We supply attachments to builders of truck cranes and small excavators, who hang them on their own booms.
Their customers load scrap and refuse, and need a small five-tine hydraulic orange peel grapple with a rotator.

1. It lifts 2,000 kg. The steelwork below the rotator must stand twice that without yielding.
2. Shut, at full pressure and after friction, each tip grips with at least 11 kN. On an uneven piece, every tine that can reach must grip.
3. The tips open to a circle of at least 1,400 mm. Shut, the grapple fits a 1,300 mm circle, stands no more than 1,400 mm high over its hanging lugs, and holds about 150 litres.
4. It weighs no more than 500 kg complete.
5. The crane gives 30 to 75 l/min of oil at up to 260 bar, and no electricity. At 75 l/min the grapple shuts within 2.5 s.
6. It turns endlessly both ways with at least 800 N m, and never faster than 35 rpm, whatever the crane's flow.
7. The crane's link takes lugs 73 mm wide on a 25 mm pin. The crane's hoses are two G3/8 for turning and two G1/2 for the tines.
8. The load stays gripped if a crane hose fails. A tine that is pried open gives way before it bends.
9. It works outdoors in abrasive dust and takes knocks. Oil lines near the load are sheltered. The driver greases it with a gun, and a fitter changes any hose with hand tools and a hoist.
10. We need 120 a year, at a works cost of no more than EUR 5,500 each, rotator included. Our own welding and machining shop makes it. There is no money for dies or patterns, and the welders should not have to mark out.

The designer's answer:

**What the tips need**

Two loads matter. The crane carries 2,000 kg plus up to 450 kg of grapple, which is 24 kN, or 48 kN in a snatch. Each tine has its own grip: 11 kN at the tip, against only 3.9 kN as its share of the payload. So the grip sizes the tines, and the hanging load sizes the top of the head.

One central cylinder linked to all five tines would be cheap to plumb, but the first tine to touch an uneven piece stops the other four. For the same force and stroke it would also need a bore of 63 × √5 = 141 mm, in the middle of the head where I want the oil distribution. I choose five cylinders in parallel, so that each tine closes until it meets something.

The tine pivots lie at 210 mm radius. The cylinder's upper pin is 47 mm outward and 150 mm above the pivot. Shut, the rod pin is 313 mm outward and 360 mm below it. The pins are then 575 mm apart, and a 175 mm stroke turns the tine 69.5 degrees. The tips go from 12 to 16 mm off the axis to about 793 mm, a circle of about 1,590 mm.

The cylinder's lever about the pivot is 111 mm shut, 157 mm at its peak partly open and 148 mm fully open, so the shut position is the weak one. The tip is 723 mm from the pivot. Allowing 8% for pin friction, 11 kN needs 12.0 kN × 723 / 111 = 78 kN, a bore of at least 62 mm at 260 bar. Speed sets the other limit: a 70 mm bore takes 3.4 litres for five cylinders, or 2.7 s at 75 l/min, which is too slow. Honed tube of 63 mm bore gives 81 kN and 12.4 kN at the tip, about 11.4 kN after friction. It fills with 2.7 litres in 2.2 s.

The barrel goes at the top, with both ports near the head. With the barrel on the tine, the hoses would have to follow the tine down beside the scrap. The 35 mm rod is safe in buckling: Euler's π² × 206,000 × 73,700 / 575² = 453 kN is above the 332 kN at which it yields, so Johnson's formula governs and gives 271 kN, against 100 kN at the relief pressure.

**Tines that weld together without a tape**

Cast tines would need patterns, which are ruled out. Each tine is a box of laser-cut plate: two 12.7 mm sides, a rolled 9.53 mm shell, and a back plate, bulkhead and closing strip of 7.94 mm. Sides, shell and tooth are 450 HB wear steel; the inner plates are S355. A pried tip carries most when partly open, 21.7 kN, and the moment at the rod pin is then 21.7 kN × 0.46 m = 10.0 kN m. Just below that pin the sides are about 139 mm deep, and alone they see about 122 MPa. Farther down they narrow, and the shell and closing strip share the load.

Pegs on the inner plates stand in blind holes drilled inside the sides. The shell's neck fits between two lugs, and the tooth has a tongue. The parts set each other's places, and nobody marks out.

Fully closed shells would hold finer material, but add about 6 kg a tine and use 30 kg of the 50 kg left under the mass limit, before any stiffening. I make the shells half closed: 10 mm apart along the points, with gaps that widen upward.

The tooth is 15.88 mm plate, butt-welded to the shell. About half of the tip force bends it, 6.5 kN when shut. On the 9.53 mm shell end alone, that is 6.5 kN × 108 mm over 2,390 mm³, or about 295 MPa in a weld at every hard grab. A 15.88 mm backing under the joint, running 65 mm on beneath the tooth, carries the bending past the weld.

**A head that hangs from a disc**

Ten identical 12.7 mm ears stand in pairs. Neighbouring ears meet in a V and form the core, with tabs in slots of the top and bottom plates. Turned bosses are welded in and bored in line afterwards, so that welding distortion doesn't reach the pins. A skid plate under the head takes the squeezed load and sinks the distributor's bolt heads.

The pivot pins are 40 mm and carry about 90 kN each. The upper cylinder pins are 35 mm, because their supports stand farther apart, and the rod pins 30 mm. All are quenched and tempered 42CrMo4 in flanged bronze bushes, each held by an M8 cross bolt. Each of these joints has a grease nipple.

The rotator's four bolts lie on a 173 mm circle, but the head needs a wide opening to take the distributor. An adapter disc joins the two, with five M12 bolts on a 340 mm circle. A bare 9.53 mm disc sees 24,000 × 83.5 / (π × 173) = 3,690 N mm per mm at the inner circle, which is 244 MPa, and 490 MPa at twice the load. That is past S355's yield, so a 15.88 mm doubler is welded underneath.

**Turning and oil**

A slewing ring with a side motor would need a machined seat and a separate rotary oil joint. At 120 a year and this price I buy a flanged vane rotator, rated 4.5 t, with two oil passages through its shaft. It develops 1,088 N m at 260 bar and is rated 900 N m. It takes 0.26 litres a turn. Each of the two turning nipples has a 1.2 mm orifice, so the oil passes one on its way in and one on its way out. At 260 bar I estimate 7.5 l/min through the pair, which is 29 rpm.

The tines' oil leaves the rotator's flange through two DN12 hoses to fittings clamped at the head's rim, and two more take it down into a round distributor in the core. Ten DN6 hoses run from there to the cylinders, sheltered by the ears. A counterbalance valve in the distributor holds the grip. It opens at 320 bar, when a pried tip carries 15.3 kN shut and up to 21.7 kN partly open. Opening at 75 l/min returns 75 × 3,117 / 2,155 = 108 l/min, so the valve is a 120 l/min size.

**Building and servicing it**

The head is welded, bored and painted. The distributor is fitted with its valve and hoses on the bench and lowered in from above. Each cylinder is pinned into its tine, the tines are hung, and their hoses are done up. The rotator follows, already bolted to its disc, and the clamps and feed hoses are done up last. To reach an inner hose, the fitter undoes five bolts and two feed hoses and lifts the rotator off.

**Check against the brief**

1. Payload: met by the rotator, which is rated 4.5 t for the 2.45 t that hangs. Twice the load: to be tested. I estimate 236 MPa at the disc's worst spot, against 355.
2. Grip: estimated at 11.4 kN shut, where it is least; the pins' friction is to be tested. Each tine stops on its own.
3. Opening: met, 1,590 mm against 1,400. Shut size: met, 1,175 mm circle against 1,300 and 1,248 mm high against 1,400. Volume: estimated at 180 litres, to be tested.
4. Mass: met, 450 kg against 500.
5. Shutting time: met, 2.2 s against 2.5 at 75 l/min; at 30 l/min it takes 5.5 s. No electricity: met, as nothing on it is electric. Oil at 260 bar: missed, until both hose runs keep clear of their bend limits.
6. Endless turning: met, by the oil passages in the rotator's shaft. Speed: estimated at 29 rpm against 35, to be tested, as it depends on how freely the orifices flow; if it's too fast, they must be smaller. Torque: 900 N m rated, but hot oil leaks more. I estimate a stall at 940 N m at 80 °C before friction, so this is to be tested hot.
7. Link and ports: met, with 73 mm lugs, a 25 mm pin, two G3/8 and two G1/2.
8. Holding and giving way: provided by the valve, to be tested. Giving way also needs a port relief on the crane, which the buyer hasn't confirmed.
9. Shelter, greasing of the pin joints and hose changes: met, though an inner hose costs a rotator lift. Wear in dust and knocks: to be tested. The rotator's bearing still needs a nipple in place of its grease plug.
10. Cost: not costed; the rotator, the other bought parts, material and shop hours have to be summed against EUR 5,500. The bought rotator, stock tube, few plate thicknesses and absence of dies serve it. Marking out: met for the tines' plates and the ears by their fit, and for the hose brackets and the data plate's carrier by a welding jig.

The rod-side hoses bend to about their 50 mm limit, and the feed hoses may settle tighter than their 90 mm. An overbent hose can burst at 260 bar, so the need for lines that safely carry the crane's pressure is missed. Still to be worked out are the heights and angles of the hose ends, and the hoses' lengths, that keep both runs clear of those limits. Before release the new runs must be proved under pressure and over the full stroke. The model doesn't have them yet.

Two weak spots stay open. The pin joints have no dirt seals and depend on regular grease; if the test in dust wears them too fast, they need seals, which aren't designed yet. Fine material falls between the half-closed shells, and the buyer must still say whether that suits the refuse.

design.py (build123d, millimetres) builds the pieces and their assembly, and ends with product, the parts list, where each made piece names the folder of its shop programs. Its other words: bodies: what moves as one, the first standing still; joins: how the copies of a body hold; joints: a tree, each at 0 in the pose drawn; stops: copies that meet at the end of a range; loops: pins that close a linkage; followers: pushed along until they touch; springs: their two ends; cables: drawn only; order: each copy with the way it comes from, and how far; show: about six seconds of the product at work; stands: false if it is held, hung or bolted down; mounted: what a wall, door or bench holds; part_of: the larger machine; carries: the load of its use; yearly: how many are made in a year; spec: the ratings, loads, sizes and flows of such a product; drives: what moves each axis; tools: tool points with their payload. Part 1 of 3:

FILE: design.py
"""Five-tine hydraulic orange peel grapple with a flanged vane rotator, drawn shut."""
from math import acos, atan2, cos, degrees, dist, hypot, pi, radians, sin, sqrt, tan

from build123d import *


# ---------------------------------------------------------------- linkage
# Points of a tine are (outward, up) from its pivot.
TINES = 5
PITCH = 360 / TINES
PIVOT_R = 210
BARREL_PIN = (47, 150)
ROD_PIN = (313, -360)
STROKE = 175
BAR, FLOW = 260, 75  # working pressure and the most litres a minute

# ---------------------------------------------------------------- stock plate
THICK, HEAVY, MEDIUM, LIGHT, THIN, LABEL_T = 15.88, 12.7, 9.53, 7.94, 4.76, 0.76
SHELL_T, TOOTH_T = MEDIUM, THICK
CUT_PLAY = 0.4  # of a spigot or tab in a laser-cut hole
LEAD = 1  # lead-in chamfers

# ---------------------------------------------------------------- head
EAR_IN = 62  # from a tine's middle plane to the inner face of its ears
EAR_OUT = EAR_IN + HEAVY
EAR_TOP, EAR_FOOT = 224, -81
EAR_TOP_X, EAR_FOOT_X = -18, -65
EAR_ROOT_X = EAR_OUT / tan(radians(PITCH / 2)) - PIVOT_R + 0.1  # neighbouring ears meet here and form the core
EAR_PIN_LOBE, EAR_PIVOT_LOBE = 37, 45
EAR_WINDOW, EAR_WINDOW_D = (-38, 100), 54
TAB_W, TAB_H, TOP_TAB_X, FOOT_TAB_X = 18, 7, -50, -87  # locate the ears for welding
TOP_D, TOP_BORE = 416, 296
DOUBLER_D, DOUBLER_BORE = 280, 60  # stiffens the adapter disc from below, inside the top plate's bore
EAR_NOTCH_X, EAR_NOTCH_H = -76, 6  # clears the doubler
BOTTOM_D, DRAIN_D, DRAIN_R = 330, 20, 75
SKID_D, SKID_SINK_D = 250, 22  # bears the squeezed load, and sinks the distributor's bolt heads
DISC_D, DISC_PCD, M12_CLEAR = 384, 340, 13.5
DISC_Z = EAR_TOP + HEAVY
FLANGE_Z = DISC_Z + MEDIUM
CARRIER_AT, CARRIER_R, CARRIER_Z, CARRIER_H = 180, 213, 120, 96
CARRIER_W = 2 * (CARRIER_R - EAR_OUT / sin(radians(PITCH / 2))) * tan(radians(PITCH / 2)) - 0.2
LABEL_W, LABEL_H, RIVET_PITCH, RIVET_D, RIVET_HOLE = 116, 82, (102, 68), 3, 3.1
FEED_AT, CLAMP_SPREAD, CLAMP_SEAT_R = 2 * PITCH, 12.5, 203
CLAMP_L, CLAMP_H, CLAMP_W, CLAMP_SCREWS, CLAMP_GAP = 50, 36, 30, 33, 0.6  # DIN 3015-1, group 3
CLAMP_PLATE_L, CLAMP_PLATE_H, CLAMP_UP, M6, CLAMP_SINK = 54, 38, 3, 6, 8  # the clamp sits above the plate's weld

# ---------------------------------------------------------------- pins, bosses and bushes
PIVOT_D, PIVOT_PIN_L, PIVOT_LOCK = 40, 240, 30  # LOCK: from the pin's end to its cross bolt
PIN_D, PIN_L, PIN_LOCK = 30, 204, 28
BARREL_PIN_D, PIN_END_L = 35, 7  # the upper pin has the longer span, and is thicker between its ends
PIN_PLAY, PIN_CHAMFER, CENTRE_D = 0.14, 2.5, 7
LOCK_HOLE, EAR_BOLT_TILT, ROD_BOLT_TILT = 8.5, -16, 21
PIVOT_BOSS_D, PIVOT_BOSS_L, PIVOT_SPIGOT = 62, 30, 52
SPACER_D, SPACER_L, COLLAR_D, COLLAR_L, LOCK_COLLAR_L = 52, 31.5, 45, 4, 31  # the barrel has 2 of side play between the welded spacers
ROD_BOSS_D, ROD_BOSS_L, ROD_SPIGOT = 50, 35, 42
TUBE_D, TUBE_SPIGOT, TUBE_BORE, TUBE_NIPPLE_AT = 64, 56, 46, 200  # the nipple points down into the bowl when the tine is open
BUSH_L, BUSH_FLANGE_D, BUSH_FLANGE_T = 40, 60, 5.3  # the tine has 2 of side play between the welded ears
BASE_BORE, BASE_BUSH_L, BASE_FLANGE_D, BASE_FLANGE_T = 39, 22.5, 46, 5
EYE_BORE, EYE_BUSH_L, EYE_FLANGE_D, EYE_FLANGE_T = 34, 30, 44, 3
GREASE_W, GREASE_DEPTH, GREASE_TURNS = 2, 0.6, 2  # a spiral from each bush's inner end carries grease through the loaded side
GREASE_RING_Z, GREASE_RING_W, GREASE_RING_DEPTH = -5, 3, 0.8  # it ends in this ring, behind the flange
PRESS = 0.06  # of each bush in its H7 seat; it closes the bore by 0.05 and leaves 0.09 of the pin's play
NIPPLE_D, NIPPLE_L = 6, 5.5  # DIN 71412 A, M6

# ---------------------------------------------------------------- tine
SIDE_IN = 43
SIDE_OUT = SIDE_IN + HEAVY
BOWL, BOWL_R = (-40, -403), 234  # centre and inner radius of the shell's roll
ROLL_FROM, ROLL_TO = 40, -74
NECK_L, POINT_L, TOOTH_L = 255, 122, 108  # the flats above and below the roll, and the tooth that ends the lower one
TOOTH_RISE = TOOTH_T - SHELL_T  # of the tooth over the shell, inside the bowl
BACKING_LAP, BACKING_NOSE = 65, 36  # how far the backing runs on under the tooth, and its width there
SEAM = 10  # between two shells
WING_ROOT, WING_FLANK, WING_CORNER, WING_BELLY = 30, (2, 134), (-17, 215), (-50, 204)  # (angle on the roll, half width)
WING_CORNER_R = 60
SIDE_SCOOP = [(104, 2), (133, -36), (190, -51)]  # clears the spacer bosses when open
SIDE_SHOULDER = [(261, -69), (283, -96)]
SIDE_LOBE, SIDE_NOTCH_AT, SIDE_BELLY = 62, -62, (226, -581)
SIDE_TOE_L, SIDE_TOE_H = POINT_L - 1, 6
BACK_RECESS, BACK_L, BACK_FOOT, BACK_NOTCH, BACK_LAND = 12, 268, 3, 26, 5
WINDOW_W, WINDOW_H = 74, 50
STRIP_RECESS, STRIP_START, STRIP_SWEEP = 6, 3.5, 58  # it laps the tooth's backing and leaves a drain
GUSSET_ROOT, GUSSET_END, GUSSET_HEEL = -20, (-35, 190), (214, -578)  # a gusset's two edges fit the side and the shell in one place only
# What locates the plates for welding: pegs on their edges stand in blind sockets inside the sides
PEG_W, PEG_L, SOCKET_D, SOCKET_DEPTH = 8.5, 4, 12, 4.5
BACK_PEGS, BULKHEAD_PEGS, STRIP_PEGS = (80, 230), (30, 100), (8, 50)  # along each plate; degrees along the strip
NECK_LUG_L, NECK_LUG_H = 20, 6  # the shell's neck ends between two lugs of the sides
TONGUE_W, TONGUE_L, BACKING_SHOULDER = 24, 10, 8  # the tooth's tongue in the shell, the backing's shoulders on the sides' toes

# ---------------------------------------------------------------- cylinder, z along it from the barrel pin
BORE, BARREL_D, ROD_D = 63, 75, 35  # stock honed tube H8 and chromed bar f7
STUB_D, STUB_TOP, STUB_FOOT, STUB_SEAT = 58, -32, 33, 24.5
BARREL_FROM, BARREL_TO, BASE_FACE, WELD_PREP = 61, 345, 68, 4
RECESS_D, RECESS_FLOOR = 46, 55  # takes the piston's nut; the rod stops on its floor
GLAND_THREAD, FINE, THREAD_FROM, RELIEF_W = 66, 1.5, 324, 4
GLAND_NOSE, NOSE_D, NOSE_L, GLAND_FACE, GUIDE_D = 290, 55, 12, 357, 35.1
GLAND_RING_Z, GLAND_GROOVE_D, GLAND_GROOVE_W = 307, 58.2, 5.4  # O-ring 57 x 3 with back-up ring
SEAL_D, ROD_SEAL_Z, ROD_SEAL_W, WIPER_Z, WIPER_W, WIPER_LIP_D = 43, 331, 7, 350, 4, 38
SPANNER_PCD, SPANNER_D, SPANNER_DEPTH = 60, 6, 6
PISTON_D, PISTON_L, PISTON_BORE, PISTON_LEAD = 62.4, 36, 25, 0.6
PISTON_GROOVE_D, PISTON_GROOVE_W, PISTON_SEAL_IN = 52, 4.6, 57.8
BAND_IN, BAND_W, BAND_AT = 60, 8, 4
SLIP, ROD_THREAD, ROD_TAIL, ROD_FILLET = 0.06, 24, 24, 0.5
ROD_GROOVE_D, ROD_GROOVE_W = 21.8, 2.7
ROD_NOSE_D, ROD_NOSE_L, ROD_CONE_L = 14, 2.5, 12  # the root run melts the nose through, and the weld fills the cone
SLEEVE_D, SLEEVE_L, SLEEVE_SEAT, ROD_SEAT_D = 50, 72, 23, 14.2
GUARD_D, GUARD_BORE, GUARD_L, GUARD_SEAT = 30, 25, 15, 22
PORT_AT, PORT_Z, PORT_SEAT_R, OIL_D, OIL_R = 150, 46, 35.5, 6, 15  # the piston side's port lies in the solid base
PIPE_AT, ROD_FEED_Z = -148, 296
PIPE_D, PIPE_WALL, PIPE_HOLE, PIPE_SOCKET = 10, 1.5, 10.1, 7
PIPE_BOSS_D, PIPE_BOSS_L, PIPE_BOSS_SPIGOT = 20, 22, 3
UNION_D, UNION_TIP, UNION_FROM, UNION_TO, UNION_CONE_D = 22, 21, 35, 57, 10.4  # the pipe's union, G1/4 with 60 degree cone, BS 5200

# ---------------------------------------------------------------- distributor and fittings
# BSP: thread, pitch, tap drill, stud's length, spot face (ISO 1179-1), hexagon, and the fitting's bore
G14 = dict(name="G1/4", d=13.16, pitch=1.337, drill=11.8, stud=11, seat=23, hexagon=19, bore=5)
G38 = dict(name="G3/8", d=16.66, pitch=1.337, drill=15, stud=11, seat=26, hexagon=22, bore=8)
G12 = dict(name="G1/2", d=20.96, pitch=1.814, drill=19, stud=14, seat=34, hexagon=27, bore=11)
TAP_OVER, DRILL_OVER = 2.8, 6  # how far a port's thread and its tap drill go past the stud
# Hose ends: the swivel nut's length, ferrule, ferrule's length, hose; and the elbow adapter's leg and nose
DN6 = dict(G14, nut=19, ferrule=17, crimp=28, hose=13, leg=22, nose=23)
DN12 = dict(G12, nut=25, ferrule=24, crimp=34, hose=20, leg=39, nose=29)  # the long leg lets it spin in over the small adapters
HEX_L, NOSE_LENGTH, LOCK_NUT_L = 8, 24, 6
ELBOW_TUBE, ELBOW_REACH, ELBOW_R, ELBOW_RUN = 14, 50, 18, 24
CRANE_NOSE, LONG_CRANE_NOSE = 13, 28
ORIFICE_D, ORIFICE_L = 1.2, 1.5  # in both turning nipples: it limits the rotator's speed whatever the crane's flow
CLAMPED_L = 57  # the clamped hose end, to its hexagon
MANIFOLD_D, MANIFOLD_H, MANIFOLD_PCD, M8_CLEAR, PILOT_D, PILOT_L = 114, 96, 70, 9, 20, 8
M8, M8_DRILL, MOUNT_TAP, MOUNT_DRILL = 8, 6.8, 15, 18
CLOSE_Z, INLET_Z, OPEN_Z, PORT_SPREAD, SEAT_R = 17, 45, 69, 9, 55
INLET_SPREAD = PITCH / 2 - PORT_SPREAD
# The valve's three-port cavity is ISO 7789, M27 x 2, with the O-ring mouth of ISO 6149-1; depths are from the top face
VALVE_THREAD, VALVE_PITCH, VALVE_CORE, VALVE_THREAD_L, VALVE_TAP, MOUTH_D, MOUTH_L = 27, 2, 25, 18, 21, 29.4, 3.1
CAVITY_LANDS, LAND_LEAD = [(23, 33), (21, 58)], 20  # each sealing bore (H8), where its lead-in starts, and the lead-ins' angle
CAVITY_DRILL, CAVITY_FLOOR, GALLERY_D, GALLERY_FLOOR = 20, 71, 16, 85

# ---------------------------------------------------------------- rotator, z from its flange
CASE_AT, FLANGE_AT = -31, 52
FLANGE_PCD, FLANGE_BOLTS = 173, (60, 120, 240, 300)  # four M12 bolts on the usual rotator flange's circle
FLANGE_T, FLANGE_W, FLANGE_L, FLANGE_LOBE, HUB_TOP, FLANGE_PORT_Z = 32, 108, 160, 15, 57, 34
CASE_D, CORE_D, TIE_PCD, TIE_BOLTS = 172, 146, 151, 10
CASE_FOOT, RING_FROM, RING_TO, CASE_TOP = 62, 120, 162, 188
TIE_LUG_Z, TIE_LUG_W, RIB_TOP = 86, 22, 98
EYE_Z, EYE_R, LUG_W, CHEEK_T, LUG_FOOT, LINK_PIN, LINK_BUSH = 266, 32, 73, 17, 52, 25, 32  # for a crane link 73 wide with a 25 pin
MOTOR_NIPPLE, TINE_NIPPLE = (47, 219), (19, 204)  # (y, z): staggered, and the inner pair longer, so that a spanner takes each
CRANE_PORT_X, PORT_BLOCK_H, PORT_LOBE = 56, 36, 15
GUARD_SCREW_Y, GUARD_SCREW_H = -74, 28
JOURNAL_D, SHAFT_THREAD, SWIVEL_D, SHAFT_TOP = 65, 48, 44, 234
SPLINE_D, SPLINE_MODULE, SPLINE_TEETH, SPLINE_RELIEF = 52, 1.25, 40, 3  # DIN 5480: the rotor drives the shaft through it
ROTOR_SEAT_D = SPLINE_D - 2 * SPLINE_MODULE
ROTOR_D, CAM_MAJOR, CAM_MINOR, CAM_DWELL = 104, 61, 52.2, 48  # each of the four sealing arcs is longer than the vanes' pitch
VANES, VANE_T, VANE_L, SLOT_FLOOR, SPRING_POCKET = 8, 8, 20, 31, 12
VANE_GROOVE_W, VANE_GROOVE_DEPTH, VANE_WAY_D = 3, 2, 2.8  # lead the oil from a vane's tip to its root, so that the spring alone holds it out
RING_NUT_D = 86  # the nut closes the room under each vane from above, the load bearing's washer from below
MOTOR_PLAY = 0.03  # of the rotor between its end faces, and of a vane in its slot: only these gaps seal the chambers
VANE_END_PLAY = 0.01  # a vane is so much lower than the rotor
THRUST_D, THRUST_H, RING_NUT_H, UPPER_THRUST_D, UPPER_THRUST_H = 90, 18, 12, 66, 5
SWIVEL_GROOVES, SWIVEL_SEALS = (202, 220), (193, 211, 229)  # the lands between them bear the seals' thrust
KIDNEY_R, KIDNEY_W, KIDNEY_DEPTH, KIDNEY_SWEEP = 56.5, 8, 4, 34  # the motor's ports lie over the cam's ramps
SHAFT_WAY_X, DUCT_D = 9, 10  # the tines' oil ways in shaft and head

ON_FLOOR = (Align.CENTER, Align.CENTER, Align.MIN)
HANGING = (Align.CENTER, Align.CENTER, Align.MAX)


# ================================================================ geometry
def polar(centre, r, angle):
    return (centre[0] + r * cos(radians(angle)), centre[1] + r * sin(radians(angle)))


def bearing_of(a, b):
    return degrees(atan2(b[1] - a[1], b[0] - a[0]))


def touch(point, centre, r, side):
    """The angle on a circle at which a line from the point touches it."""
    return bearing_of(centre, point) + side * degrees(acos(r / dist(point, centre)))


def circle_through(a, b, c):
    arc = Edge.make_three_point_arc(a, b, c)
    return (arc.arc_center.X, arc.arc_center.Y), arc.radius


ORIGIN = (0, 0)
SHUT_L = dist(BARREL_PIN, ROD_PIN)
CRANK, LEVER = hypot(*BARREL_PIN), hypot(*ROD_PIN)
SPREAD = bearing_of(ORIGIN, BARREL_PIN) - bearing_of(ORIGIN, ROD_PIN)
OPENING = SPREAD - degrees(acos((CRANK**2 + LEVER**2 - (SHUT_L - STROKE) ** 2) / (2 * CRANK * LEVER)))
CYLINDER_AT = bearing_of(BARREL_PIN, ROD_PIN)
BARREL_SWING = bearing_of(BARREL_PIN, polar(ORIGIN, LEVER, bearing_of(ORIGIN, ROD_PIN) + OPENING)) - CYLINDER_AT

SHELL_R = BOWL_R + SHELL_T
NEUTRAL_R = BOWL_R + SHELL_T / 2
ROOT_R = -(BOWL[0] * cos(radians(ROLL_FROM)) + BOWL[1] * sin(radians(ROLL_FROM)) + SHELL_R)
SIDE_NOTCH = polar(ROD_PIN, SIDE_LOBE, SIDE_NOTCH_AT)
SIDE_TOE = polar(polar(BOWL, SHELL_R + SIDE_TOE_H, ROLL_TO), SIDE_TOE_L, ROLL_TO - 90)
BELLY, BELLY_R = circle_through(SIDE_NOTCH, SIDE_BELLY, SIDE_TOE)
BACK_AT = touch(SIDE_SHOULDER[1], ROD_PIN, SIDE_LOBE, -1)
STRIP_R = BELLY_R - STRIP_RECESS - LIGHT
STRIP_AT = bearing_of(BELLY, SIDE_NOTCH) - STRIP_START
PIVOT_Z = -polar(polar(BOWL, SHELL_R + TOOTH_T, ROLL_TO), POINT_L + BACKING_LAP, ROLL_TO - 90)[1]  # the teeth's backings touch the floor
TIP = polar(polar(BOWL, NEUTRAL_R, ROLL_TO), POINT_L + TOOTH_L, ROLL_TO - 90)
ROD_FROM = GLAND_NOSE - PISTON_L - ROD_TAIL
ROD_L = SHUT_L - SLEEVE_SEAT - ROD_FROM
PIPE_R = (BARREL_D + UNION_D) / 2
PIPE_FROM, PIPE_TO = UNION_TO - PIPE_SOCKET, ROD_FEED_Z - PIPE_BOSS_D / 2 + PIPE_SOCKET - 1


def along_roll(angle):
    """Length of the shell's blank from the start of the roll to that angle."""
    return radians(ROLL_FROM - angle) * NEUTRAL_R


def seam_half_width(down, rise=0):
    """Half the tine's width so far below the roll, and so far above the shell's lower flat."""
    radius = PIVOT_R + polar(polar(BOWL, BOWL_R - rise, ROLL_TO), down, ROLL_TO - 90)[0]
    return radius * tan(radians(PITCH / 2)) - SEAM / 2 / cos(radians(PITCH / 2))


def wing_edges():
    """A wing's hollow flank, rounded corner and belly, each through three points (angle on the roll, half width)."""
    start, end = (WING_ROOT, SIDE_OUT), (ROLL_TO, seam_half_width(0))
    (flank, flank_r), (belly, belly_r) = (circle_through(*[(along_roll(a), y) for a, y in edge]) for edge in ((start, WING_FLANK, WING_CORNER), (WING_CORNER, WING_BELLY, end)))
    a, b, c = flank_r + WING_CORNER_R, belly_r - WING_CORNER_R, dist(flank, belly)
    centre = polar(flank, a, bearing_of(flank, belly) + degrees(acos((a**2 + c**2 - b**2) / (2 * a * c))))
    first, last = bearing_of(centre, flank), bearing_of(belly, centre)
    corner = [(ROLL_FROM - degrees(x / NEUTRAL_R), y) for x, y in (polar(centre, WING_CORNER_R, angle) for angle in (first, (first + last) / 2, last))]
    return [[start, WING_FLANK, corner[0]], corner, [corner[2], WING_BELLY, end]]


WING_EDGES = wing_edges()


def on_shell(angle, y):
    x, z = polar(BOWL, SHELL_R + 0.1, angle)
    return Vector(x, y, z)


def gusset_corners():
    """The gusset's plane, and in it: root, a point on the shell, end, heel."""
    root, end = on_shell(GUSSET_ROOT, SIDE_OUT), on_shell(*GUSSET_END)
    heel = Vector(GUSSET_HEEL[0], SIDE_OUT, GUSSET_HEEL[1])
    plane = Plane(root, x_dir=end - root, z_dir=(heel - root).cross(end - root))
    middle = on_shell((GUSSET_ROOT + GUSSET_END[0]) / 2, 0)
    middle += Vector(0, (root - middle).dot(plane.z_dir) / plane.z_dir.Y, 0)
    return plane, [tuple(plane.to_local_coords(p))[:2] for p in (root, middle, end, heel)]


def bulkhead_length():
    """From the closing strip's outer face straight in to the shell."""
    turn = radians(STRIP_AT - bearing_of(BELLY, BOWL))
    ahead, aside = dist(BELLY, BOWL) * cos(turn), dist(BELLY, BOWL) * sin(turn)
    return STRIP_R + LIGHT - ahead - max(sqrt(SHELL_R**2 - (aside + t) ** 2) for t in (0, LIGHT)) - 0.1


def radii(points):
    """The half section of a round piece, from its (diameter, z) corners."""
    return [(d / 2, z) for d, z in points]


def groove(floor, mouth, z, width):
    return radii([(floor, z), (mouth, z), (mouth, z + width), (floor, z + width)])


def spin(points):
    with BuildPart(mode=Mode.PRIVATE) as part:
        with BuildSketch(Plane.XZ):
            Polygon(*radii(points), align=None)
        revolve(axis=Axis.Z)
    return part.part.solid()


def ring(inner, outer, z0, z1):
    return spin([(inner, z0), (outer, z0), (outer, z1), (inner, z1)])


def drilled(at, along, d, depth):
    """A drilled hole with its 118 degree point."""
    return spin([(0, 0), (d, 0), (d, depth), (0, depth + d / 2 / tan(radians(59)))]).moved(Plane(at, z_dir=along).location)


def way(a, b, d):
    """A straight oil way from a to b."""
    return Solid.make_cylinder(d / 2, (Vector(b) - Vector(a)).length, Plane(a, z_dir=Vector(b) - Vector(a)))


def bore_profile(d, z0, z1, lead=LEAD):
    """A bore from z1 down to z0, chamfered at both mouths."""
    return [(d + 2 * lead, z1), (d, z1 - lead), (d, z0 + lead), (d + 2 * lead, z0)]


def tapped_port(size):
    """The room of a BSP port, below z = 0."""
    return [way((0, 0, 0), (0, 0, -size["stud"] - TAP_OVER), size["d"]), drilled((0, 0, 0), (0, 0, -1), size["drill"], size["stud"] + DRILL_OVER)]


def radial(angle, r, z):
    """On a round piece at that angle, with z outward and y along the piece's axis."""
    return Rot(0, 0, angle) * Plane.YZ.location * Pos(0, z, r)


def hexagon(across, z0, z1):
    """A hexagon with its corners turned off."""
    corner = across / cos(radians(30))
    bevel = (corner - across) / 2 * tan(radians(30))
    with BuildPart(mode=Mode.PRIVATE) as nut:
        with BuildSketch(Plane.XY.offset(z0)):
            RegularPolygon(across / 2, 6, major_radius=False)
        extrude(amount=z1 - z0)
        add(spin([(0, z0), (across - 0.2, z0), (corner + 0.2, z0 + bevel), (corner + 0.2, z1 - bevel), (across - 0.2, z1), (0, z1)]), mode=Mode.INTERSECT)
    return nut.part


# ================================================================ head plates
def make_ear():
    top, foot, notch = (EAR_TOP_X, EAR_TOP), (EAR_FOOT_X, EAR_FOOT), EAR_TOP - EAR_NOTCH_H
    flank = bearing_of(ORIGIN, BARREL_PIN) - degrees(acos((EAR_PIVOT_LOBE - EAR_PIN_LOBE) / CRANK))
    upper = [polar(BARREL_PIN, EAR_PIN_LOBE, a) for a in (touch(top, BARREL_PIN, EAR_PIN_LOBE, -1), 20, flank)]
    lower = [polar(ORIGIN, EAR_PIVOT_LOBE, a) for a in (flank, -40, touch(foot, ORIGIN, EAR_PIVOT_LOBE, 1))]
    with BuildPart() as ear:
        with BuildSketch():
            with BuildLine():
                Polyline(lower[2], foot, (EAR_ROOT_X, EAR_FOOT), (EAR_ROOT_X, notch), (EAR_NOTCH_X - EAR_NOTCH_H, notch), (EAR_NOTCH_X, EAR_TOP), top, upper[0])
                ThreePointArc(*upper)
                Line(upper[2], lower[0])
                ThreePointArc(*lower)
            make_face()
            with Locations((TOP_TAB_X, EAR_TOP), (FOOT_TAB_X, EAR_FOOT)):
                Rectangle(TAB_W, 2 * TAB_H)
            for at, d in ((ORIGIN, PIVOT_SPIGOT + CUT_PLAY), (BARREL_PIN, COLLAR_D + CUT_PLAY), (EAR_WINDOW, EAR_WINDOW_D)):
                with Locations(at):
                    Circle(d / 2, mode=Mode.SUBTRACT)
        extrude(amount=HEAVY)
    return ear.part


def tab_slots(x):
    with BuildSketch(mode=Mode.PRIVATE) as slots:
        with PolarLocations(PIVOT_R + x, TINES):
            with GridLocations(0, EAR_IN + EAR_OUT, 1, 2):
                Rectangle(TAB_W + CUT_PLAY, HEAVY + CUT_PLAY)
    return slots.sketch


def make_top_plate():
    slots = tab_slots(TOP_TAB_X)
    with BuildPart() as plate:
        with BuildSketch():
            Circle(TOP_D / 2)
            Circle(TOP_BORE / 2, mode=Mode.SUBTRACT)
            add(slots, mode=Mode.SUBTRACT)
            with PolarLocations(DISC_PCD / 2, TINES, PITCH / 2):
                Circle(M12_CLEAR / 2, mode=Mode.SUBTRACT)
        extrude(amount=HEAVY)
    return plate.part


MOUNT_AT = PITCH / 2 - PORT_SPREAD


def make_bottom_plate():
    slots = tab_slots(FOOT_TAB_X)
    with BuildPart() as plate:
        with BuildSketch():
            Circle(BOTTOM_D / 2)
            Circle((PILOT_D + CUT_PLAY) / 2, mode=Mode.SUBTRACT)
            add(slots, mode=Mode.SUBTRACT)
            with PolarLocations(MANIFOLD_PCD / 2, TINES, MOUNT_AT):
                Circle(M8_CLEAR / 2, mode=Mode.SUBTRACT)
            with PolarLocations(DRAIN_R, TINES, PITCH / 2):
                Circle(DRAIN_D / 2, mode=Mode.SUBTRACT)
        extrude(amount=HEAVY)
    return plate.part


def make_skid_plate():
    with BuildPart() as plate:
        with BuildSketch():
            Circle(SKID_D / 2)
            with PolarLocations(MANIFOLD_PCD / 2, TINES, MOUNT_AT):
                Circle(SKID_SINK_D / 2, mode=Mode.SUBTRACT)
            with PolarLocations(DRAIN_R, TINES, PITCH / 2):
                Circle(DRAIN_D / 2, mode=Mode.SUBTRACT)
        extrude(amount=THICK)
    return plate.part


FLANGE_BOLT_AT = [polar(ORIGIN, FLANGE_PCD / 2, FLANGE_AT + a) for a in FLANGE_BOLTS]


def make_disc_doubler():
    with BuildPart() as doubler:
        with BuildSketch():
            Circle(DOUBLER_D / 2)
            Circle(DOUBLER_BORE / 2, mode=Mode.SUBTRACT)
            with Locations(FLANGE_BOLT_AT):
                Circle(M12_CLEAR / 2, mode=Mode.SUBTRACT)
        extrude(amount=THICK)
    return doubler.part


def make_adapter_disc():
    with BuildPart() as disc:
        with BuildSketch():
            Circle(DISC_D / 2)
            with PolarLocations(DISC_PCD / 2, TINES, PITCH / 2):
                Circle(M12_CLEAR / 2, mode=Mode.SUBTRACT)
            with Locations(FLANGE_BOLT_AT):
                Circle(M12_CLEAR / 2, mode=Mode.SUBTRACT)
        extrude(amount=MEDIUM)
    return disc.part


def riveted_plate(width, height, thickness, corner):
    with BuildPart() as plate:
        with BuildSketch():
            RectangleRounded(width, height, corner)
            with GridLocations(*RIVET_PITCH, 2, 2):
                Circle(RIVET_HOLE / 2, mode=Mode.SUBTRACT)
        extrude(amount=thickness)
    return plate.part


def make_plate_carrier():
    return riveted_plate(CARRIER_W, CARRIER_H, THIN, 2)


def make_data_plate():
    return riveted_plate(LABEL_W, LABEL_H, LABEL_T, 3)


def make_clamp_plate():
    with BuildPart() as plate:
        with BuildSketch():
            RectangleRounded(CLAMP_PLATE_L, CLAMP_PLATE_H, 2)
            with Locations((-CLAMP_SCREWS / 2, CLAMP_UP), (CLAMP_SCREWS / 2, CLAMP_UP)):
                Circle(M6 / 2, mode=Mode.SUBTRACT)
        extrude(amount=LIGHT)
    return plate.part


# ================================================================ tine plates
def socket_places():
    """Where the pegs of back plate, closing strip and bulkhead stand in a side."""
    back = polar(ROD_PIN, SIDE_LOBE - BACK_RECESS - LIGHT / 2, BACK_AT)
    bulkhead = polar(polar(BELLY, STRIP_R + LIGHT, STRIP_AT), LIGHT / 2, STRIP_AT + 90)
    return [*[polar(back, along - BACK_FOOT, BACK_AT + 90) for along in BACK_PEGS], *[polar(BELLY, STRIP_R + LIGHT / 2, STRIP_AT - a) for a in STRIP_PEGS],
            *[polar(bulkhead, -along, STRIP_AT) for along in BULKHEAD_PEGS]]


def make_tine_side():
    """The left side; its inner face lies at z = 0."""
    scoop_touch = touch(SIDE_SCOOP[0], ORIGIN, ROOT_R, 1)
    root = [polar(ORIGIN, ROOT_R, a) for a in (ROLL_FROM + 180, 140, scoop_touch)]
    lobe = [polar(ROD_PIN, SIDE_LOBE, a) for a in (BACK_AT, -20, SIDE_NOTCH_AT)]
    roll = [polar(BOWL, SHELL_R, a) for a in (ROLL_TO, 0, ROLL_FROM)]
    lug = [polar(polar(roll[2], NECK_L - back, ROLL_FROM + 90), -high, ROLL_FROM) for back, high in ((NECK_LUG_L, 0), (NECK_LUG_L - NECK_LUG_H, NECK_LUG_H), (0, NECK_LUG_H))]
    with BuildPart() as side:
        with BuildSketch():
            with BuildLine():
                ThreePointArc(*root)
                Line(root[2], SIDE_SCOOP[0])
                ThreePointArc(*SIDE_SCOOP)
                Polyline(SIDE_SCOOP[2], *SIDE_SHOULDER, lobe[0])
                ThreePointArc(*lobe)
                ThreePointArc(SIDE_NOTCH, SIDE_BELLY, SIDE_TOE)
                Polyline(SIDE_TOE, polar(roll[0], SIDE_TOE_L, ROLL_TO - 90), roll[0])
                ThreePointArc(*roll)
                Polyline(roll[2], *lug, root[0])
            make_face()
            for at, d in ((ORIGIN, TUBE_SPIGOT), (ROD_PIN, ROD_SPIGOT)):
                with Locations(at):
                    Circle((d + CUT_PLAY) / 2, mode=Mode.SUBTRACT)
        extrude(amount=HEAVY)
        with Locations(socket_places()):
            add(drilled((0, 0, 0), (0, 0, 1), SOCKET_D, SOCKET_DEPTH), mode=Mode.SUBTRACT)
    return side.part


def make_right_tine_side():
    return mirror(make_tine_side(), Plane.XY.offset(HEAVY / 2))


def across_roll(angle):
    """The plane across the shell at that angle: x outward from the roll's axis, z toward the tip."""
    return Plane((BOWL[0], 0, BOWL[1]), x_dir=(cos(radians(angle)), 0, sin(radians(angle))), z_dir=(sin(radians(angle)), 0, -cos(radians(angle))))


def on_roll(angle):
    """The plane that touches the shell's inside at that angle: x toward the tip, z into the bowl."""
    across = across_roll(angle)
    return Plane(across.origin + across.x_dir * BOWL_R, x_dir=across.z_dir, z_dir=-across.x_dir)


def wing(edge, steps=8):
    """The room between a wing's two edges, which are arcs in the blank."""
    centre, r = circle_through(*[(along_roll(a), y) for a, y in edge])
    up = 1 if edge[1][1] > centre[1] else -1
    with BuildPart(mode=Mode.PRIVATE) as room:
        for k in range(steps + 1):
            angle = edge[0][0] + (edge[2][0] - edge[0][0]) * k / steps
            with BuildSketch(across_roll(angle)):
                with Locations((NEUTRAL_R, 0)):
                    Rectangle(2 * SHELL_T, 2 * (centre[1] + up * sqrt(r**2 - (along_roll(angle) - centre[0]) ** 2)))
        loft()
    return room.part


def rolled(first, last, half_width):
    with BuildSketch(across_roll(first), mode=Mode.PRIVATE) as section:
        with Locations((NEUTRAL_R, 0)):
            Rectangle(SHELL_T, 2 * half_width)
    return Solid.revolve(section.sketch.face(), first - last, Axis((BOWL[0], 0, BOWL[1]), (0, 1, 0)))


def make_shell():
    wings = [wing(edge) & rolled(ROLL_FROM, ROLL_TO - 5, 2 * WING_CORNER[1]) for edge in WING_EDGES]
    throat = rolled(ROLL_FROM, WING_ROOT, SIDE_OUT)
    with BuildPart() as shell:
        with BuildSketch(on_roll(ROLL_FROM)):
            Rectangle(NECK_L - NECK_LUG_L, 2 * SIDE_OUT, align=(Align.MAX, Align.CENTER))
            Rectangle(NECK_L, 2 * SIDE_IN - CUT_PLAY, align=(Align.MAX, Align.CENTER))
        with BuildSketch(on_roll(ROLL_TO)):
            Polygon(*[(x, s * seam_half_width(x)) for x, s in ((0, -1), (POINT_L, -1), (POINT_L, 1), (0, 1))], align=None)
            with Locations((POINT_L, 0)):
                Rectangle(2 * TONGUE_L + CUT_PLAY, TONGUE_W + CUT_PLAY, mode=Mode.SUBTRACT)
        extrude(amount=-SHELL_T)
        add([throat, *wings])
    return shell.part


def make_tooth():
    """Butt-welded to the shell, flush with it underneath."""
    with BuildPart() as tooth:
        with BuildSketch():
            Polygon(*[(x, s * seam_half_width(POINT_L + x, TOOTH_RISE)) for x, s in ((0, -1), (TOOTH_L, -1), (TOOTH_L, 1), (0, 1))], align=None)
            Rectangle(2 * TONGUE_L, TONGUE_W)
        extrude(amount=TOOTH_T)
    return tooth.part


def make_tooth_backing():
    """Lies between the sides, and carries the tooth's bending across its butt weld"""
    between, shoulder = SIDE_IN - CUT_PLAY / 2, SIDE_IN + BACKING_SHOULDER
    half = [(0, between), (SIDE_TOE_L, between), (SIDE_TOE_L, shoulder), (SIDE_TOE_L + BACKING_SHOULDER, shoulder), (POINT_L + BACKING_LAP, BACKING_NOSE / 2)]
    with BuildPart() as backing:
        with BuildSketch():
            Polygon(*[(x, -y) for x, y in half], *half[::-1], align=None)
        extrude(amount=TOOTH_T)
    return backing.part


def make_gusset():
    root, middle, end, heel = gusset_corners()[1]
    with BuildPart() as gusset:
        with BuildSketch():
            with BuildLine():
                ThreePointArc(root, middle, end)
                Polyline(end, heel, root)
            make_face()
        extrude(amount=LIGHT, dir=(0, 0, 1))
    return gusset.part


def make_back_plate():
    mouth = SIDE_IN - BACK_LAND
    with BuildPart() as back:
        with BuildSketch():
            with BuildLine():
                Polyline((-mouth, BACK_L), (-SIDE_IN, BACK_L), (-SIDE_IN, 0), (SIDE_IN, 0), (SIDE_IN, BACK_L), (mouth, BACK_L))
                ThreePointArc((mouth, BACK_L), (0, BACK_L - BACK_NOTCH), (-mouth, BACK_L))
            make_face()
            SlotOverall(2 * WINDOW_H, WINDOW_W, rotation=90, mode=Mode.SUBTRACT)  # for greasing the rod's sleeve
            with Locations([(0, along) for along in BACK_PEGS]):
                Rectangle(2 * (SIDE_IN + PEG_L), PEG_W)
        extrude(amount=LIGHT)
    return back.part


def make_closing_strip():
    peg = degrees(PEG_W / (STRIP_R + LIGHT / 2))
    with BuildPart() as strip:
        for start, sweep_by, half_width in ((0, STRIP_SWEEP, SIDE_IN), *[(a - peg / 2, peg, SIDE_IN + PEG_L) for a in STRIP_PEGS]):
            with BuildSketch(Plane.XZ.rotated((0, 0, -start))):
                with Locations((STRIP_R + LIGHT / 2, 0)):
                    Rectangle(LIGHT, 2 * half_width)
            revolve(axis=Axis((0, 0, 0), (0, 0, -1)), revolution_arc=sweep_by)
    return strip.part


def make_bulkhead():
    with BuildPart() as bulkhead:
        with BuildSketch():
            Rectangle(bulkhead_length(), 2 * SIDE_IN, align=(Align.MAX, Align.CENTER))
            with Locations([(-along, 0) for along in BULKHEAD_PEGS]):
                Rectangle(PEG_W, 2 * (SIDE_IN + PEG_L))
        extrude(amount=LIGHT)
    return bulkhead.part


# ================================================================ bosses, pins and bushes
# A boss's shoulder lies at z = 0, its spigot below. (diameter, length, spigot, spigot's length, bore, z of the cross bolt)
BOSSES = {
    "pivot": (PIVOT_BOSS_D, PIVOT_BOSS_L, PIVOT_SPIGOT, HEAVY, PIVOT_D, None),
    "pivot lock": (PIVOT_BOSS_D, PIVOT_BOSS_L, PIVOT_SPIGOT, HEAVY, PIVOT_D, PIVOT_PIN_L / 2 - PIVOT_LOCK - EAR_OUT),
    "barrel": (SPACER_D, SPACER_L, COLLAR_D, HEAVY + COLLAR_L, BARREL_PIN_D, None),
    "barrel lock": (SPACER_D, SPACER_L, COLLAR_D, HEAVY + LOCK_COLLAR_L, BARREL_PIN_D, -HEAVY - LOCK_COLLAR_L / 2),
    "rod": (ROD_BOSS_D, ROD_BOSS_L, ROD_SPIGOT, HEAVY, PIN_D, None),
    "rod lock": (ROD_BOSS_D, ROD_BOSS_L, ROD_SPIGOT, HEAVY, PIN_D, PIN_L / 2 - PIN_LOCK - SIDE_OUT),
}


def boss_profile(d, length, spigot, spigot_l):
    return [(spigot - 2 * LEAD, -spigot_l), (spigot, LEAD - spigot_l), (spigot, 0), (d, 0), (d, length - LEAD), (d - 2 * LEAD, length)]


def boss(kind):
    d, length, spigot, spigot_l, bore, bolt_z = BOSSES[kind]
    with BuildPart() as part:
        with BuildSketch(Plane.XZ):
            Polygon(*radii(boss_profile(d, length, spigot, spigot_l) + bore_profile(bore, -spigot_l, length)), align=None)
        revolve(axis=Axis.Z)
        if bolt_z is not None:
            with Locations(Plane.XZ * Pos(0, bolt_z)):
                Hole(LOCK_HOLE / 2)
    return part.part


def make_pivot_boss():
    return boss("pivot")


def make_pivot_lock_boss():
    return boss("pivot lock")


def make_barrel_boss():
    return boss("barrel")


def make_barrel_lock_boss():
    return boss("barrel lock")


def make_rod_boss():
    return boss("rod")


def make_rod_lock_boss():
    return boss("rod lock")


TUBE_HALF = [(TUBE_D, SIDE_IN), (TUBE_SPIGOT, SIDE_IN), (TUBE_SPIGOT, SIDE_OUT - LEAD), (TUBE_SPIGOT - 2 * LEAD, SIDE_OUT)]


def make_pivot_tube():
    with BuildPart() as tube:
        with BuildSketch(Plane.XZ):
            Polygon(*radii([(d, -z) for d, z in TUBE_HALF[::-1]] + TUBE_HALF + bore_profile(TUBE_BORE, -SIDE_OUT, SIDE_OUT)), align=None)
        revolve(axis=Axis.Z)
        with Locations(Plane.YZ.offset(TUBE_D / 2)):
            Hole(NIPPLE_D / 2, TUBE_D / 2)
    return tube.part


# A bush's flange stands on z = 0. (bore, seat, seat's length, flange, flange's thickness)
BUSHES = {
    "pivot": (PIVOT_D, TUBE_BORE, BUSH_L, BUSH_FLANGE_D, BUSH_FLANGE_T),
    "base": (BARREL_PIN_D, BASE_BORE, BASE_BUSH_L, BASE_FLANGE_D, BASE_FLANGE_T),
    "eye": (PIN_D, EYE_BORE, EYE_BUSH_L, EYE_FLANGE_D, EYE_FLANGE_T),
}


def bush_profile(seat, length, flange_d, flange_t):
    return [(seat + PRESS - 1, -length), (seat + PRESS, 1.5 - length), (seat + PRESS, 0), (flange_d, 0), (flange_d, flange_t - LEAD), (flange_d - 2 * LEAD, flange_t)]


def grease_spiral(length):
    """Where it starts, in the air behind the bush; where it ends, in the ring; and its lead."""
    end = GREASE_RING_Z + (GREASE_RING_W - GREASE_W) / 2
    lead = round((end + length + GREASE_W + 2) / GREASE_TURNS)
    return end - GREASE_TURNS * lead, end, lead


def bush(kind):
    bore, seat, length, flange_d, flange_t = BUSHES[kind]
    start, _, lead = grease_spiral(length)
    with BuildPart(mode=Mode.PRIVATE) as turn:
        with BuildLine() as path:
            Helix(lead, lead, bore / 2)
        with BuildSketch(Plane.XZ):
            Polygon(*groove(bore - 2, bore + 2 * GREASE_DEPTH, 0, GREASE_W), align=None)
        sweep(path=path.line, is_frenet=True)
    with BuildPart() as part:
        with BuildSketch(Plane.XZ):
            Polygon(*radii(bush_profile(seat, length, flange_d, flange_t) + bore_profile(bore, -length, flange_t, 0.5)), align=None)
            Polygon(*groove(0, bore + 2 * GREASE_RING_DEPTH, GREASE_RING_Z, GREASE_RING_W), align=None, mode=Mode.SUBTRACT)
        revolve(axis=Axis.Z)
        for k in range(GREASE_TURNS):
            add(turn.part.moved(Pos(0, 0, start + k * lead)), mode=Mode.SUBTRACT)
    return part.part


def make_pivot_bush():
    return bush("pivot")


def make_base_bush():
    return bush("base")


def make_eye_bush():
    return bush("eye")


def pin_end(d, end_d):
    """(diameter, distance from the end): a chamfer, and on a stepped pin the thin end and a cone."""
    step = [(end_d, PIN_END_L), (d, PIN_END_L + (d - end_d) / 2)] if end_d < d else []
    return [(across - PIN_PLAY, along) for across, along in ((end_d - 2 * PIN_CHAMFER, 0), (end_d, PIN_CHAMFER), *step)]


def pin(d, end_d, length, lock):
    """The cross bolt's hole lies at z = 0, the near end above it."""
    end, far = pin_end(d, end_d), lock - length
    with BuildPart() as part:
        with BuildSketch(Plane.XZ):
            Polygon(*radii([(0, far), *[(across, far + along) for across, along in end], *[(across, lock - along) for across, along in end[::-1]], (0, lock)]), align=None)
        revolve(axis=Axis.Z)
        with Locations(*part.faces().filter_by(Axis.Z)):  # 60 degree centres for grinding
            Cone(0, CENTRE_D / 2, CENTRE_D / 2 / tan(radians(30)), align=HANGING, mode=Mode.SUBTRACT)
        with Locations(Plane.XZ):
            Hole(LOCK_HOLE / 2)
    return part.part


def make_pivot_pin():
    return pin(PIVOT_D, PIVOT_D, PIVOT_PIN_L, PIVOT_LOCK)


def make_barrel_pin():
    return pin(BARREL_PIN_D, PIN_D, PIN_L, PIN_LOCK)


def make_cylinder_pin():
    """Joins the rod's sleeve to the tine."""
    return pin(PIN_D, PIN_D, PIN_L, PIN_LOCK)


# ================================================================ cylinder
BASE = [(STUB_D - 3, STUB_TOP), (STUB_D, STUB_TOP + 1.5), (STUB_D, STUB_FOOT), (BARREL_D - 6, STUB_FOOT), (BARREL_D, STUB_FOOT + 3),
        (BARREL_D, BARREL_FROM - WELD_PREP), (BARREL_D - 2 * WELD_PREP, BARREL_FROM), (BORE - 0.2, BARREL_FROM),
        (BORE - 0.2, BASE_FACE - LEAD), (BORE - 0.2 - 2 * LEAD, BASE_FACE)]
RECESS = [(RECESS_D + 2 * LEAD, BASE_FACE), (RECESS_D, BASE_FACE - LEAD), (RECESS_D, RECESS_FLOOR)]
STUB_SEAT_D = BASE_FLANGE_D + 1


def make_cylinder_base():
    with BuildPart() as base:
        with BuildSketch(Plane.XZ):
            Polygon(*radii([(0, STUB_TOP), *BASE, *RECESS, (0, RECESS_FLOOR)]), align=None)
        revolve(axis=Axis.Z)
        with Locations(Plane.XZ.offset(STUB_SEAT), Plane.ZX.offset(STUB_SEAT)):  # the bushes' flanges stop on these spot faces
            Cylinder(STUB_SEAT_D / 2, STUB_D / 2, align=ON_FLOOR, mode=Mode.SUBTRACT)
            CounterSinkHole(BASE_BORE / 2, BASE_BORE / 2 + LEAD, STUB_SEAT, 90)
        with Locations(Plane.YZ.offset(STUB_D / 2)):
            Hole(NIPPLE_D / 2, STUB_D / 2)
        with Locations(radial(PORT_AT, PORT_SEAT_R, PORT_Z)):
            Cylinder(G14["seat"] / 2, BARREL_D / 2 - PORT_SEAT_R, align=ON_FLOOR, mode=Mode.SUBTRACT)
            add([*tapped_port(G14), drilled((0, 0, 0), (0, 0, -1), OIL_D, PORT_SEAT_R - OIL_R + OIL_D)], mode=Mode.SUBTRACT)
        add(drilled((*polar(ORIGIN, OIL_R, PORT_AT), RECESS_FLOOR), (0, 0, -1), OIL_D, RECESS_FLOOR - PORT_Z), mode=Mode.SUBTRACT)
    return base.part


BARREL_OUT = [(BARREL_D - 2 * WELD_PREP, BARREL_FROM), (BARREL_D, BARREL_FROM + WELD_PREP), (BARREL_D, BARREL_TO - LEAD), (BARREL_D - 2 * LEAD, BARREL_TO)]
BARREL_MOUTH = [(GLAND_THREAD + 1, BARREL_TO), (GLAND_THREAD, BARREL_TO - 0.5), (GLAND_THREAD, THREAD_FROM), (GLAND_THREAD + 0.4, THREAD_FROM),
                (GLAND_THREAD + 0.4, THREAD_FROM - RELIEF_W), (BORE + 1.4, THREAD_FROM - RELIEF_W), (BORE, THREAD_FROM - RELIEF_W - 2.5)]


def make_barrel():
    with BuildPart() as barrel:
        with BuildSketch(Plane.XZ):
            Polygon(*radii(BARREL_OUT + BARREL_MOUTH + [(BORE, BARREL_FROM)]), align=None)
        revolve(axis=Axis.Z)
        with Locations(radial(PIPE_AT, BARREL_D / 2, ROD_FEED_Z)):
            Hole(PIPE_HOLE / 2, BARREL_D / 2)
    return barrel.part


UNION = [(G14["d"] - 2 * LEAD, UNION_TIP), (G14["d"], UNION_TIP + LEAD), (G14["d"], UNION_FROM), (UNION_D - 2 * LEAD, UNION_FROM), (UNION_D, UNION_FROM + LEAD),
         (UNION_D, UNION_TO - LEAD), (UNION_D - 2 * LEAD, UNION_TO)]
UNION_RELIEF = (G14["d"] - 2, UNION_FROM - 2.5, 2.5)


def make_pipe_union():
    floor, z, width = UNION_RELIEF
    cone = [(OIL_D, UNION_TIP + (UNION_CONE_D - OIL_D) / 2 / tan(radians(30))), (UNION_CONE_D, UNION_TIP)]
    with BuildPart() as union:
        with BuildSketch(Plane.XZ):
            Polygon(*radii([*UNION, (OIL_D, UNION_TO), *cone]), align=None)
            Polygon(*groove(floor, UNION_D, z, width), align=None, mode=Mode.SUBTRACT)
        revolve(axis=Axis.Z)
        add(drilled((0, 0, UNION_TO), (0, 0, -1), PIPE_HOLE, PIPE_SOCKET), mode=Mode.SUBTRACT)
    return union.part


def make_pipe():
    with BuildPart() as pipe:
        with BuildSketch():
            Circle(PIPE_D / 2)
            Circle(PIPE_D / 2 - PIPE_WALL, mode=Mode.SUBTRACT)
        extrude(amount=PIPE_TO - PIPE_FROM)
    return pipe.part


PIPE_BOSS = [(PIPE_D - 1, -PIPE_BOSS_SPIGOT), (PIPE_D, 0.5 - PIPE_BOSS_SPIGOT), (PIPE_D, 0), (PIPE_BOSS_D, 0), (PIPE_BOSS_D, PIPE_BOSS_L - LEAD), (PIPE_BOSS_D - 2 * LEAD, PIPE_BOSS_L)]
PIPE_BOSS_AXIS = PIPE_R - BARREL_D / 2
PIPE_BOSS_DEPTH = PIPE_BOSS_SPIGOT + PIPE_BOSS_AXIS + OIL_D / 2


def make_pipe_boss():
    with BuildPart() as part:
        with BuildSketch(Plane.XZ):
            Polygon(*radii([(0, -PIPE_BOSS_SPIGOT), *PIPE_BOSS, (0, PIPE_BOSS_L)]), align=None)
        revolve(axis=Axis.Z)
        add(drilled((0, 0, -PIPE_BOSS_SPIGOT), (0, 0, 1), OIL_D, PIPE_BOSS_DEPTH), mode=Mode.SUBTRACT)
        add(drilled((PIPE_BOSS_D / 2, 0, PIPE_BOSS_AXIS), (-1, 0, 0), PIPE_HOLE, PIPE_SOCKET - 1), mode=Mode.SUBTRACT)
    return part.part


GLAND_FIT = BORE - 0.08
GLAND = [(NOSE_D - 2 * LEAD, GLAND_NOSE), (NOSE_D, GLAND_NOSE + LEAD), (NOSE_D, GLAND_NOSE + NOSE_L), (GLAND_FIT - 1.4, GLAND_NOSE + NOSE_L),
         (GLAND_FIT, GLAND_NOSE + NOSE_L + 2), (GLAND_FIT, THREAD_FROM), (GLAND_THREAD, THREAD_FROM + FINE), (GLAND_THREAD, BARREL_TO),
         (BARREL_D, BARREL_TO), (BARREL_D, GLAND_FACE - 1.5), (BARREL_D - 3, GLAND_FACE)]
GLAND_BORE = [(WIPER_LIP_D, GLAND_FACE), (WIPER_LIP_D, WIPER_Z), (GUIDE_D, WIPER_Z), (GUIDE_D, GLAND_NOSE + LEAD), (GUIDE_D + 2 * LEAD, GLAND_NOSE)]

# grooves: (floor's diameter, z, width)
GLAND_GROOVES = [(GLAND_GROOVE_D, GLAND_RING_Z, GLAND_GROOVE_W), (GLAND_THREAD - 2.3, BARREL_TO - RELIEF_W, RELIEF_W)]
GLAND_SEAL_GROOVES = [(SEAL_D, WIPER_Z, WIPER_W), (SEAL_D, ROD_SEAL_Z, ROD_SEAL_W)]


def make_gland():
    with BuildPart() as gland:
        with BuildSketch(Plane.XZ):
            Polygon(*radii(GLAND + GLAND_BORE), align=None)
            for floor, z, width in GLAND_GROOVES:
                Polygon(*groove(floor, BARREL_D, z, width), align=None, mode=Mode.SUBTRACT)
            for floor, z, width in GLAND_SEAL_GROOVES:
                Polygon(*groove(0, floor, z, width), align=None, mode=Mode.SUBTRACT)
        revolve(axis=Axis.Z)
        with PolarLocations(SPANNER_PCD / 2, 2):
            add(drilled((0, 0, GLAND_FACE), (0, 0, -1), SPANNER_D, SPANNER_DEPTH), mode=Mode.SUBTRACT)
    return gland.part


PISTON = [(PISTON_D - 2 * LEAD, 0), (PISTON_D, LEAD), (PISTON_D, PISTON_L - LEAD), (PISTON_D - 2 * LEAD, PISTON_L)]
BAND_ZS = (BAND_AT, PISTON_L - BAND_AT - BAND_W)
PISTON_GROOVES = [(PISTON_GROOVE_D, (PISTON_L - PISTON_GROOVE_W) / 2, PISTON_GROOVE_W), *[(BAND_IN, z, BAND_W) for z in BAND_ZS]]


def make_piston():
    with BuildPart() as piston:
        with BuildSketch(Plane.XZ):
            Polygon(*radii(PISTON + bore_profile(PISTON_BORE, 0, PISTON_L, PISTON_LEAD)), align=None)
            for floor, z, width in PISTON_GROOVES:
                Polygon(*groove(floor, BORE, z, width), align=None, mode=Mode.SUBTRACT)
        revolve(axis=Axis.Z)
    return piston.part


ROD_SHOULDER = ROD_TAIL + PISTON_L  # the nut pulls the piston against this shoulder
ROD_SEAT_FROM = ROD_TAIL + RELIEF_W + 1
ROD = [(ROD_THREAD - 2 * FINE, 0), (ROD_THREAD, FINE), (ROD_THREAD, ROD_SEAT_FROM), (PISTON_BORE - SLIP, ROD_SEAT_FROM + 1.5),
       (PISTON_BORE - SLIP, ROD_SHOULDER), (ROD_D - 2, ROD_SHOULDER), (ROD_D, ROD_SHOULDER + 3),
       (ROD_D, ROD_L - ROD_NOSE_L - ROD_CONE_L), (ROD_NOSE_D, ROD_L - ROD_NOSE_L), (ROD_NOSE_D, ROD_L - 0.5), (ROD_NOSE_D - 1, ROD_L)]
ROD_RING_Z = ROD_TAIL + PISTON_L / 2
ROD_GROOVES = [(ROD_THREAD - 2.3, ROD_SEAT_FROM - RELIEF_W, RELIEF_W), (ROD_GROOVE_D, ROD_RING_Z - ROD_GROOVE_W / 2, ROD_GROOVE_W)]


def make_piston_rod():
    with BuildPart() as rod:
        with BuildSketch(Plane.XZ) as half:
            Polygon(*radii([(0, 0), *ROD, (0, ROD_L)]), align=None)
            fillet(half.vertices().sort_by_distance((PISTON_BORE / 2, ROD_SHOULDER))[0], ROD_FILLET)
            for floor, z, width in ROD_GROOVES:
                Polygon(*groove(floor, ROD_D, z, width), align=None, mode=Mode.SUBTRACT)
        revolve(axis=Axis.Z)
    return rod.part


SLEEVE = [(SLEEVE_D - 2 * LEAD, -SLEEVE_L / 2), (SLEEVE_D, LEAD - SLEEVE_L / 2), (SLEEVE_D, SLEEVE_L / 2 - LEAD), (SLEEVE_D - 2 * LEAD, SLEEVE_L / 2)]
GUARD_SEAT_D = GUARD_D + 0.5


def make_rod_sleeve():
    """The rod stands on +y, the nipple and its guard on +x."""
    with BuildPart() as sleeve:
        with BuildSketch(Plane.XZ):
            Polygon(*radii(SLEEVE + bore_profile(EYE_BORE, -SLEEVE_L / 2, SLEEVE_L / 2, 0.5)), align=None)
        revolve(axis=Axis.Z)
        for plane, d in ((Plane.ZX.offset(SLEEVE_SEAT), ROD_SEAT_D), (Plane.YZ.offset(GUARD_SEAT), GUARD_SEAT_D)):  # spot faces
            with BuildSketch(plane):
                Circle(d / 2)
            extrude(amount=SLEEVE_D, mode=Mode.SUBTRACT)
        with Locations(Plane.YZ.offset(GUARD_SEAT)):
            Hole(NIPPLE_D / 2, GUARD_SEAT)
    return sleeve.part


GUARD = [(GUARD_D, 0), (GUARD_D, GUARD_L - 0.5), (GUARD_D - 1, GUARD_L)]
GUARD_IN = [(GUARD_BORE + 1, GUARD_L), (GUARD_BORE, GUARD_L - 0.5), (GUARD_BORE, 0)]


def make_nipple_guard():
    with BuildPart() as guard:
        with BuildSketch(Plane.XZ):
            Polygon(*radii(GUARD + GUARD_IN), align=None)
        revolve(axis=Axis.Z)
    return guard.part


def plain_ring(inner, outer, width):
    with BuildPart() as part:
        Cylinder(outer / 2, width, align=ON_FLOOR)
        Hole(inner / 2)
    return part.part


def split_ring(inner, outer, width):
    with BuildPart() as part:
        Cylinder(outer / 2, width, align=ON_FLOOR)
        Hole(inner / 2)
        with Locations(Pos(outer / 2, 0, width / 2) * Rot(30, 0, 0)):
            Box(outer / 2, 1.5, 3 * width + 3, mode=Mode.SUBTRACT)
    return part.part


def make_o_ring(bore, cord):
    with BuildPart() as part:
        Torus((bore + cord) / 2, cord / 2)
    return part.part


def make_rod_seal():
    """A U-cup, open toward the oil; its lips are drawn free."""
    rod, w = ROD_D, ROD_SEAL_W - 0.7
    with BuildPart() as seal:
        with BuildSketch(Plane.XZ):
            Polygon(*radii([(rod + 0.2, w), (rod - 0.6, 0.8), (rod + 0.6, 0), (rod + 2.6, 0), ((rod + SEAL_D) / 2, 3), (SEAL_D - 2.6, 0), (SEAL_D - 0.6, 0), (SEAL_D + 0.6, 0.8), (SEAL_D, w)]), align=None)
        revolve(axis=Axis.Z)
    return seal.part


def make_wiper():
    rod, top = ROD_D, GLAND_FACE - WIPER_Z + 1
    with BuildPart() as wiper:
        with BuildSketch(Plane.XZ):
            Polygon(*radii([(rod + 0.6, 0), (SEAL_D, 0), (SEAL_D, WIPER_W), (WIPER_LIP_D - 0.2, WIPER_W), (WIPER_LIP_D - 0.2, top - 1.5), (rod + 0.6, top), (rod - 0.4, top)]), align=None)
        revolve(axis=Axis.Z)
    return wiper.part


# ================================================================ distributor
# (angle, z, thread, passage): five closing ports, five opening ports, the opening and the closing inlet
CLOSE_PORTS = [(k * PITCH - PORT_SPREAD, CLOSE_Z, G14, OIL_D) for k in range(TINES)]
OPEN_PORTS = [(k * PITCH + PORT_SPREAD, OPEN_Z, G14, OIL_D) for k in range(TINES)]
INLETS = [(FEED_AT - INLET_SPREAD, OPEN_Z, G12, G12["bore"]), (FEED_AT + INLET_SPREAD, INLET_Z, G12, G12["bore"])]
MANIFOLD = [(PILOT_D - 2 * LEAD, -PILOT_L), (PILOT_D, LEAD - PILOT_L), (PILOT_D, 0), (MANIFOLD_D - 2 * LEAD, 0), (MANIFOLD_D, LEAD),
            (MANIFOLD_D, MANIFOLD_H - LEAD), (MANIFOLD_D - 2 * LEAD, MANIFOLD_H)]


def cavity_profile():
    """As bored, from the top face down: the O-ring's cone, the thread's core, and each land behind its lead-in."""
    throat = MOUTH_D - 2 * MOUTH_L * tan(radians(15))
    corners = [(MOUTH_D, 0), (throat, MOUTH_L), (VALVE_CORE, MOUTH_L + (throat - VALVE_CORE) / 2)]
    for d, depth in CAVITY_LANDS:
        before = corners[-1][0]
        corners += [(before, depth), (d, depth + (before - d) / 2 / tan(radians(LAND_LEAD)))]
    return [(d, MANIFOLD_H - depth) for d, depth in (*corners, (corners[-1][0], CAVITY_FLOOR))]


def make_distributor():
    with BuildPart() as block:
        with BuildSketch(Plane.XZ):
            Polygon(*radii([(0, -PILOT_L), *MANIFOLD, *cavity_profile(), (0, MANIFOLD_H - CAVITY_FLOOR)]), align=None)
        revolve(axis=Axis.Z)
        with Locations((0, 0, MANIFOLD_H)):
            Hole(VALVE_THREAD / 2, VALVE_TAP)
            for d, depth in ((CAVITY_DRILL, CAVITY_FLOOR), (GALLERY_D, GALLERY_FLOOR)):
                add(drilled((0, 0, 0), (0, 0, -1), d, depth), mode=Mode.SUBTRACT)
        for angle, z, size, passage in CLOSE_PORTS + OPEN_PORTS + INLETS:
            with Locations(radial(angle, SEAT_R, z)):
                Cylinder(size["seat"] / 2, MANIFOLD_D / 2 - SEAT_R, align=ON_FLOOR, mode=Mode.SUBTRACT)
                add(tapped_port(size), mode=Mode.SUBTRACT)
                Hole(passage / 2, SEAT_R - 6)
        with PolarLocations(MANIFOLD_PCD / 2, TINES, MOUNT_AT):
            Cylinder(M8 / 2, MOUNT_TAP, align=ON_FLOOR, mode=Mode.SUBTRACT)
            add(drilled((0, 0, 0), (0, 0, 1), M8_DRILL, MOUNT_DRILL), mode=Mode.SUBTRACT)
    return block.part


VALVE_RING, VALVE_NECK_L = (23.6, 2.9), 5
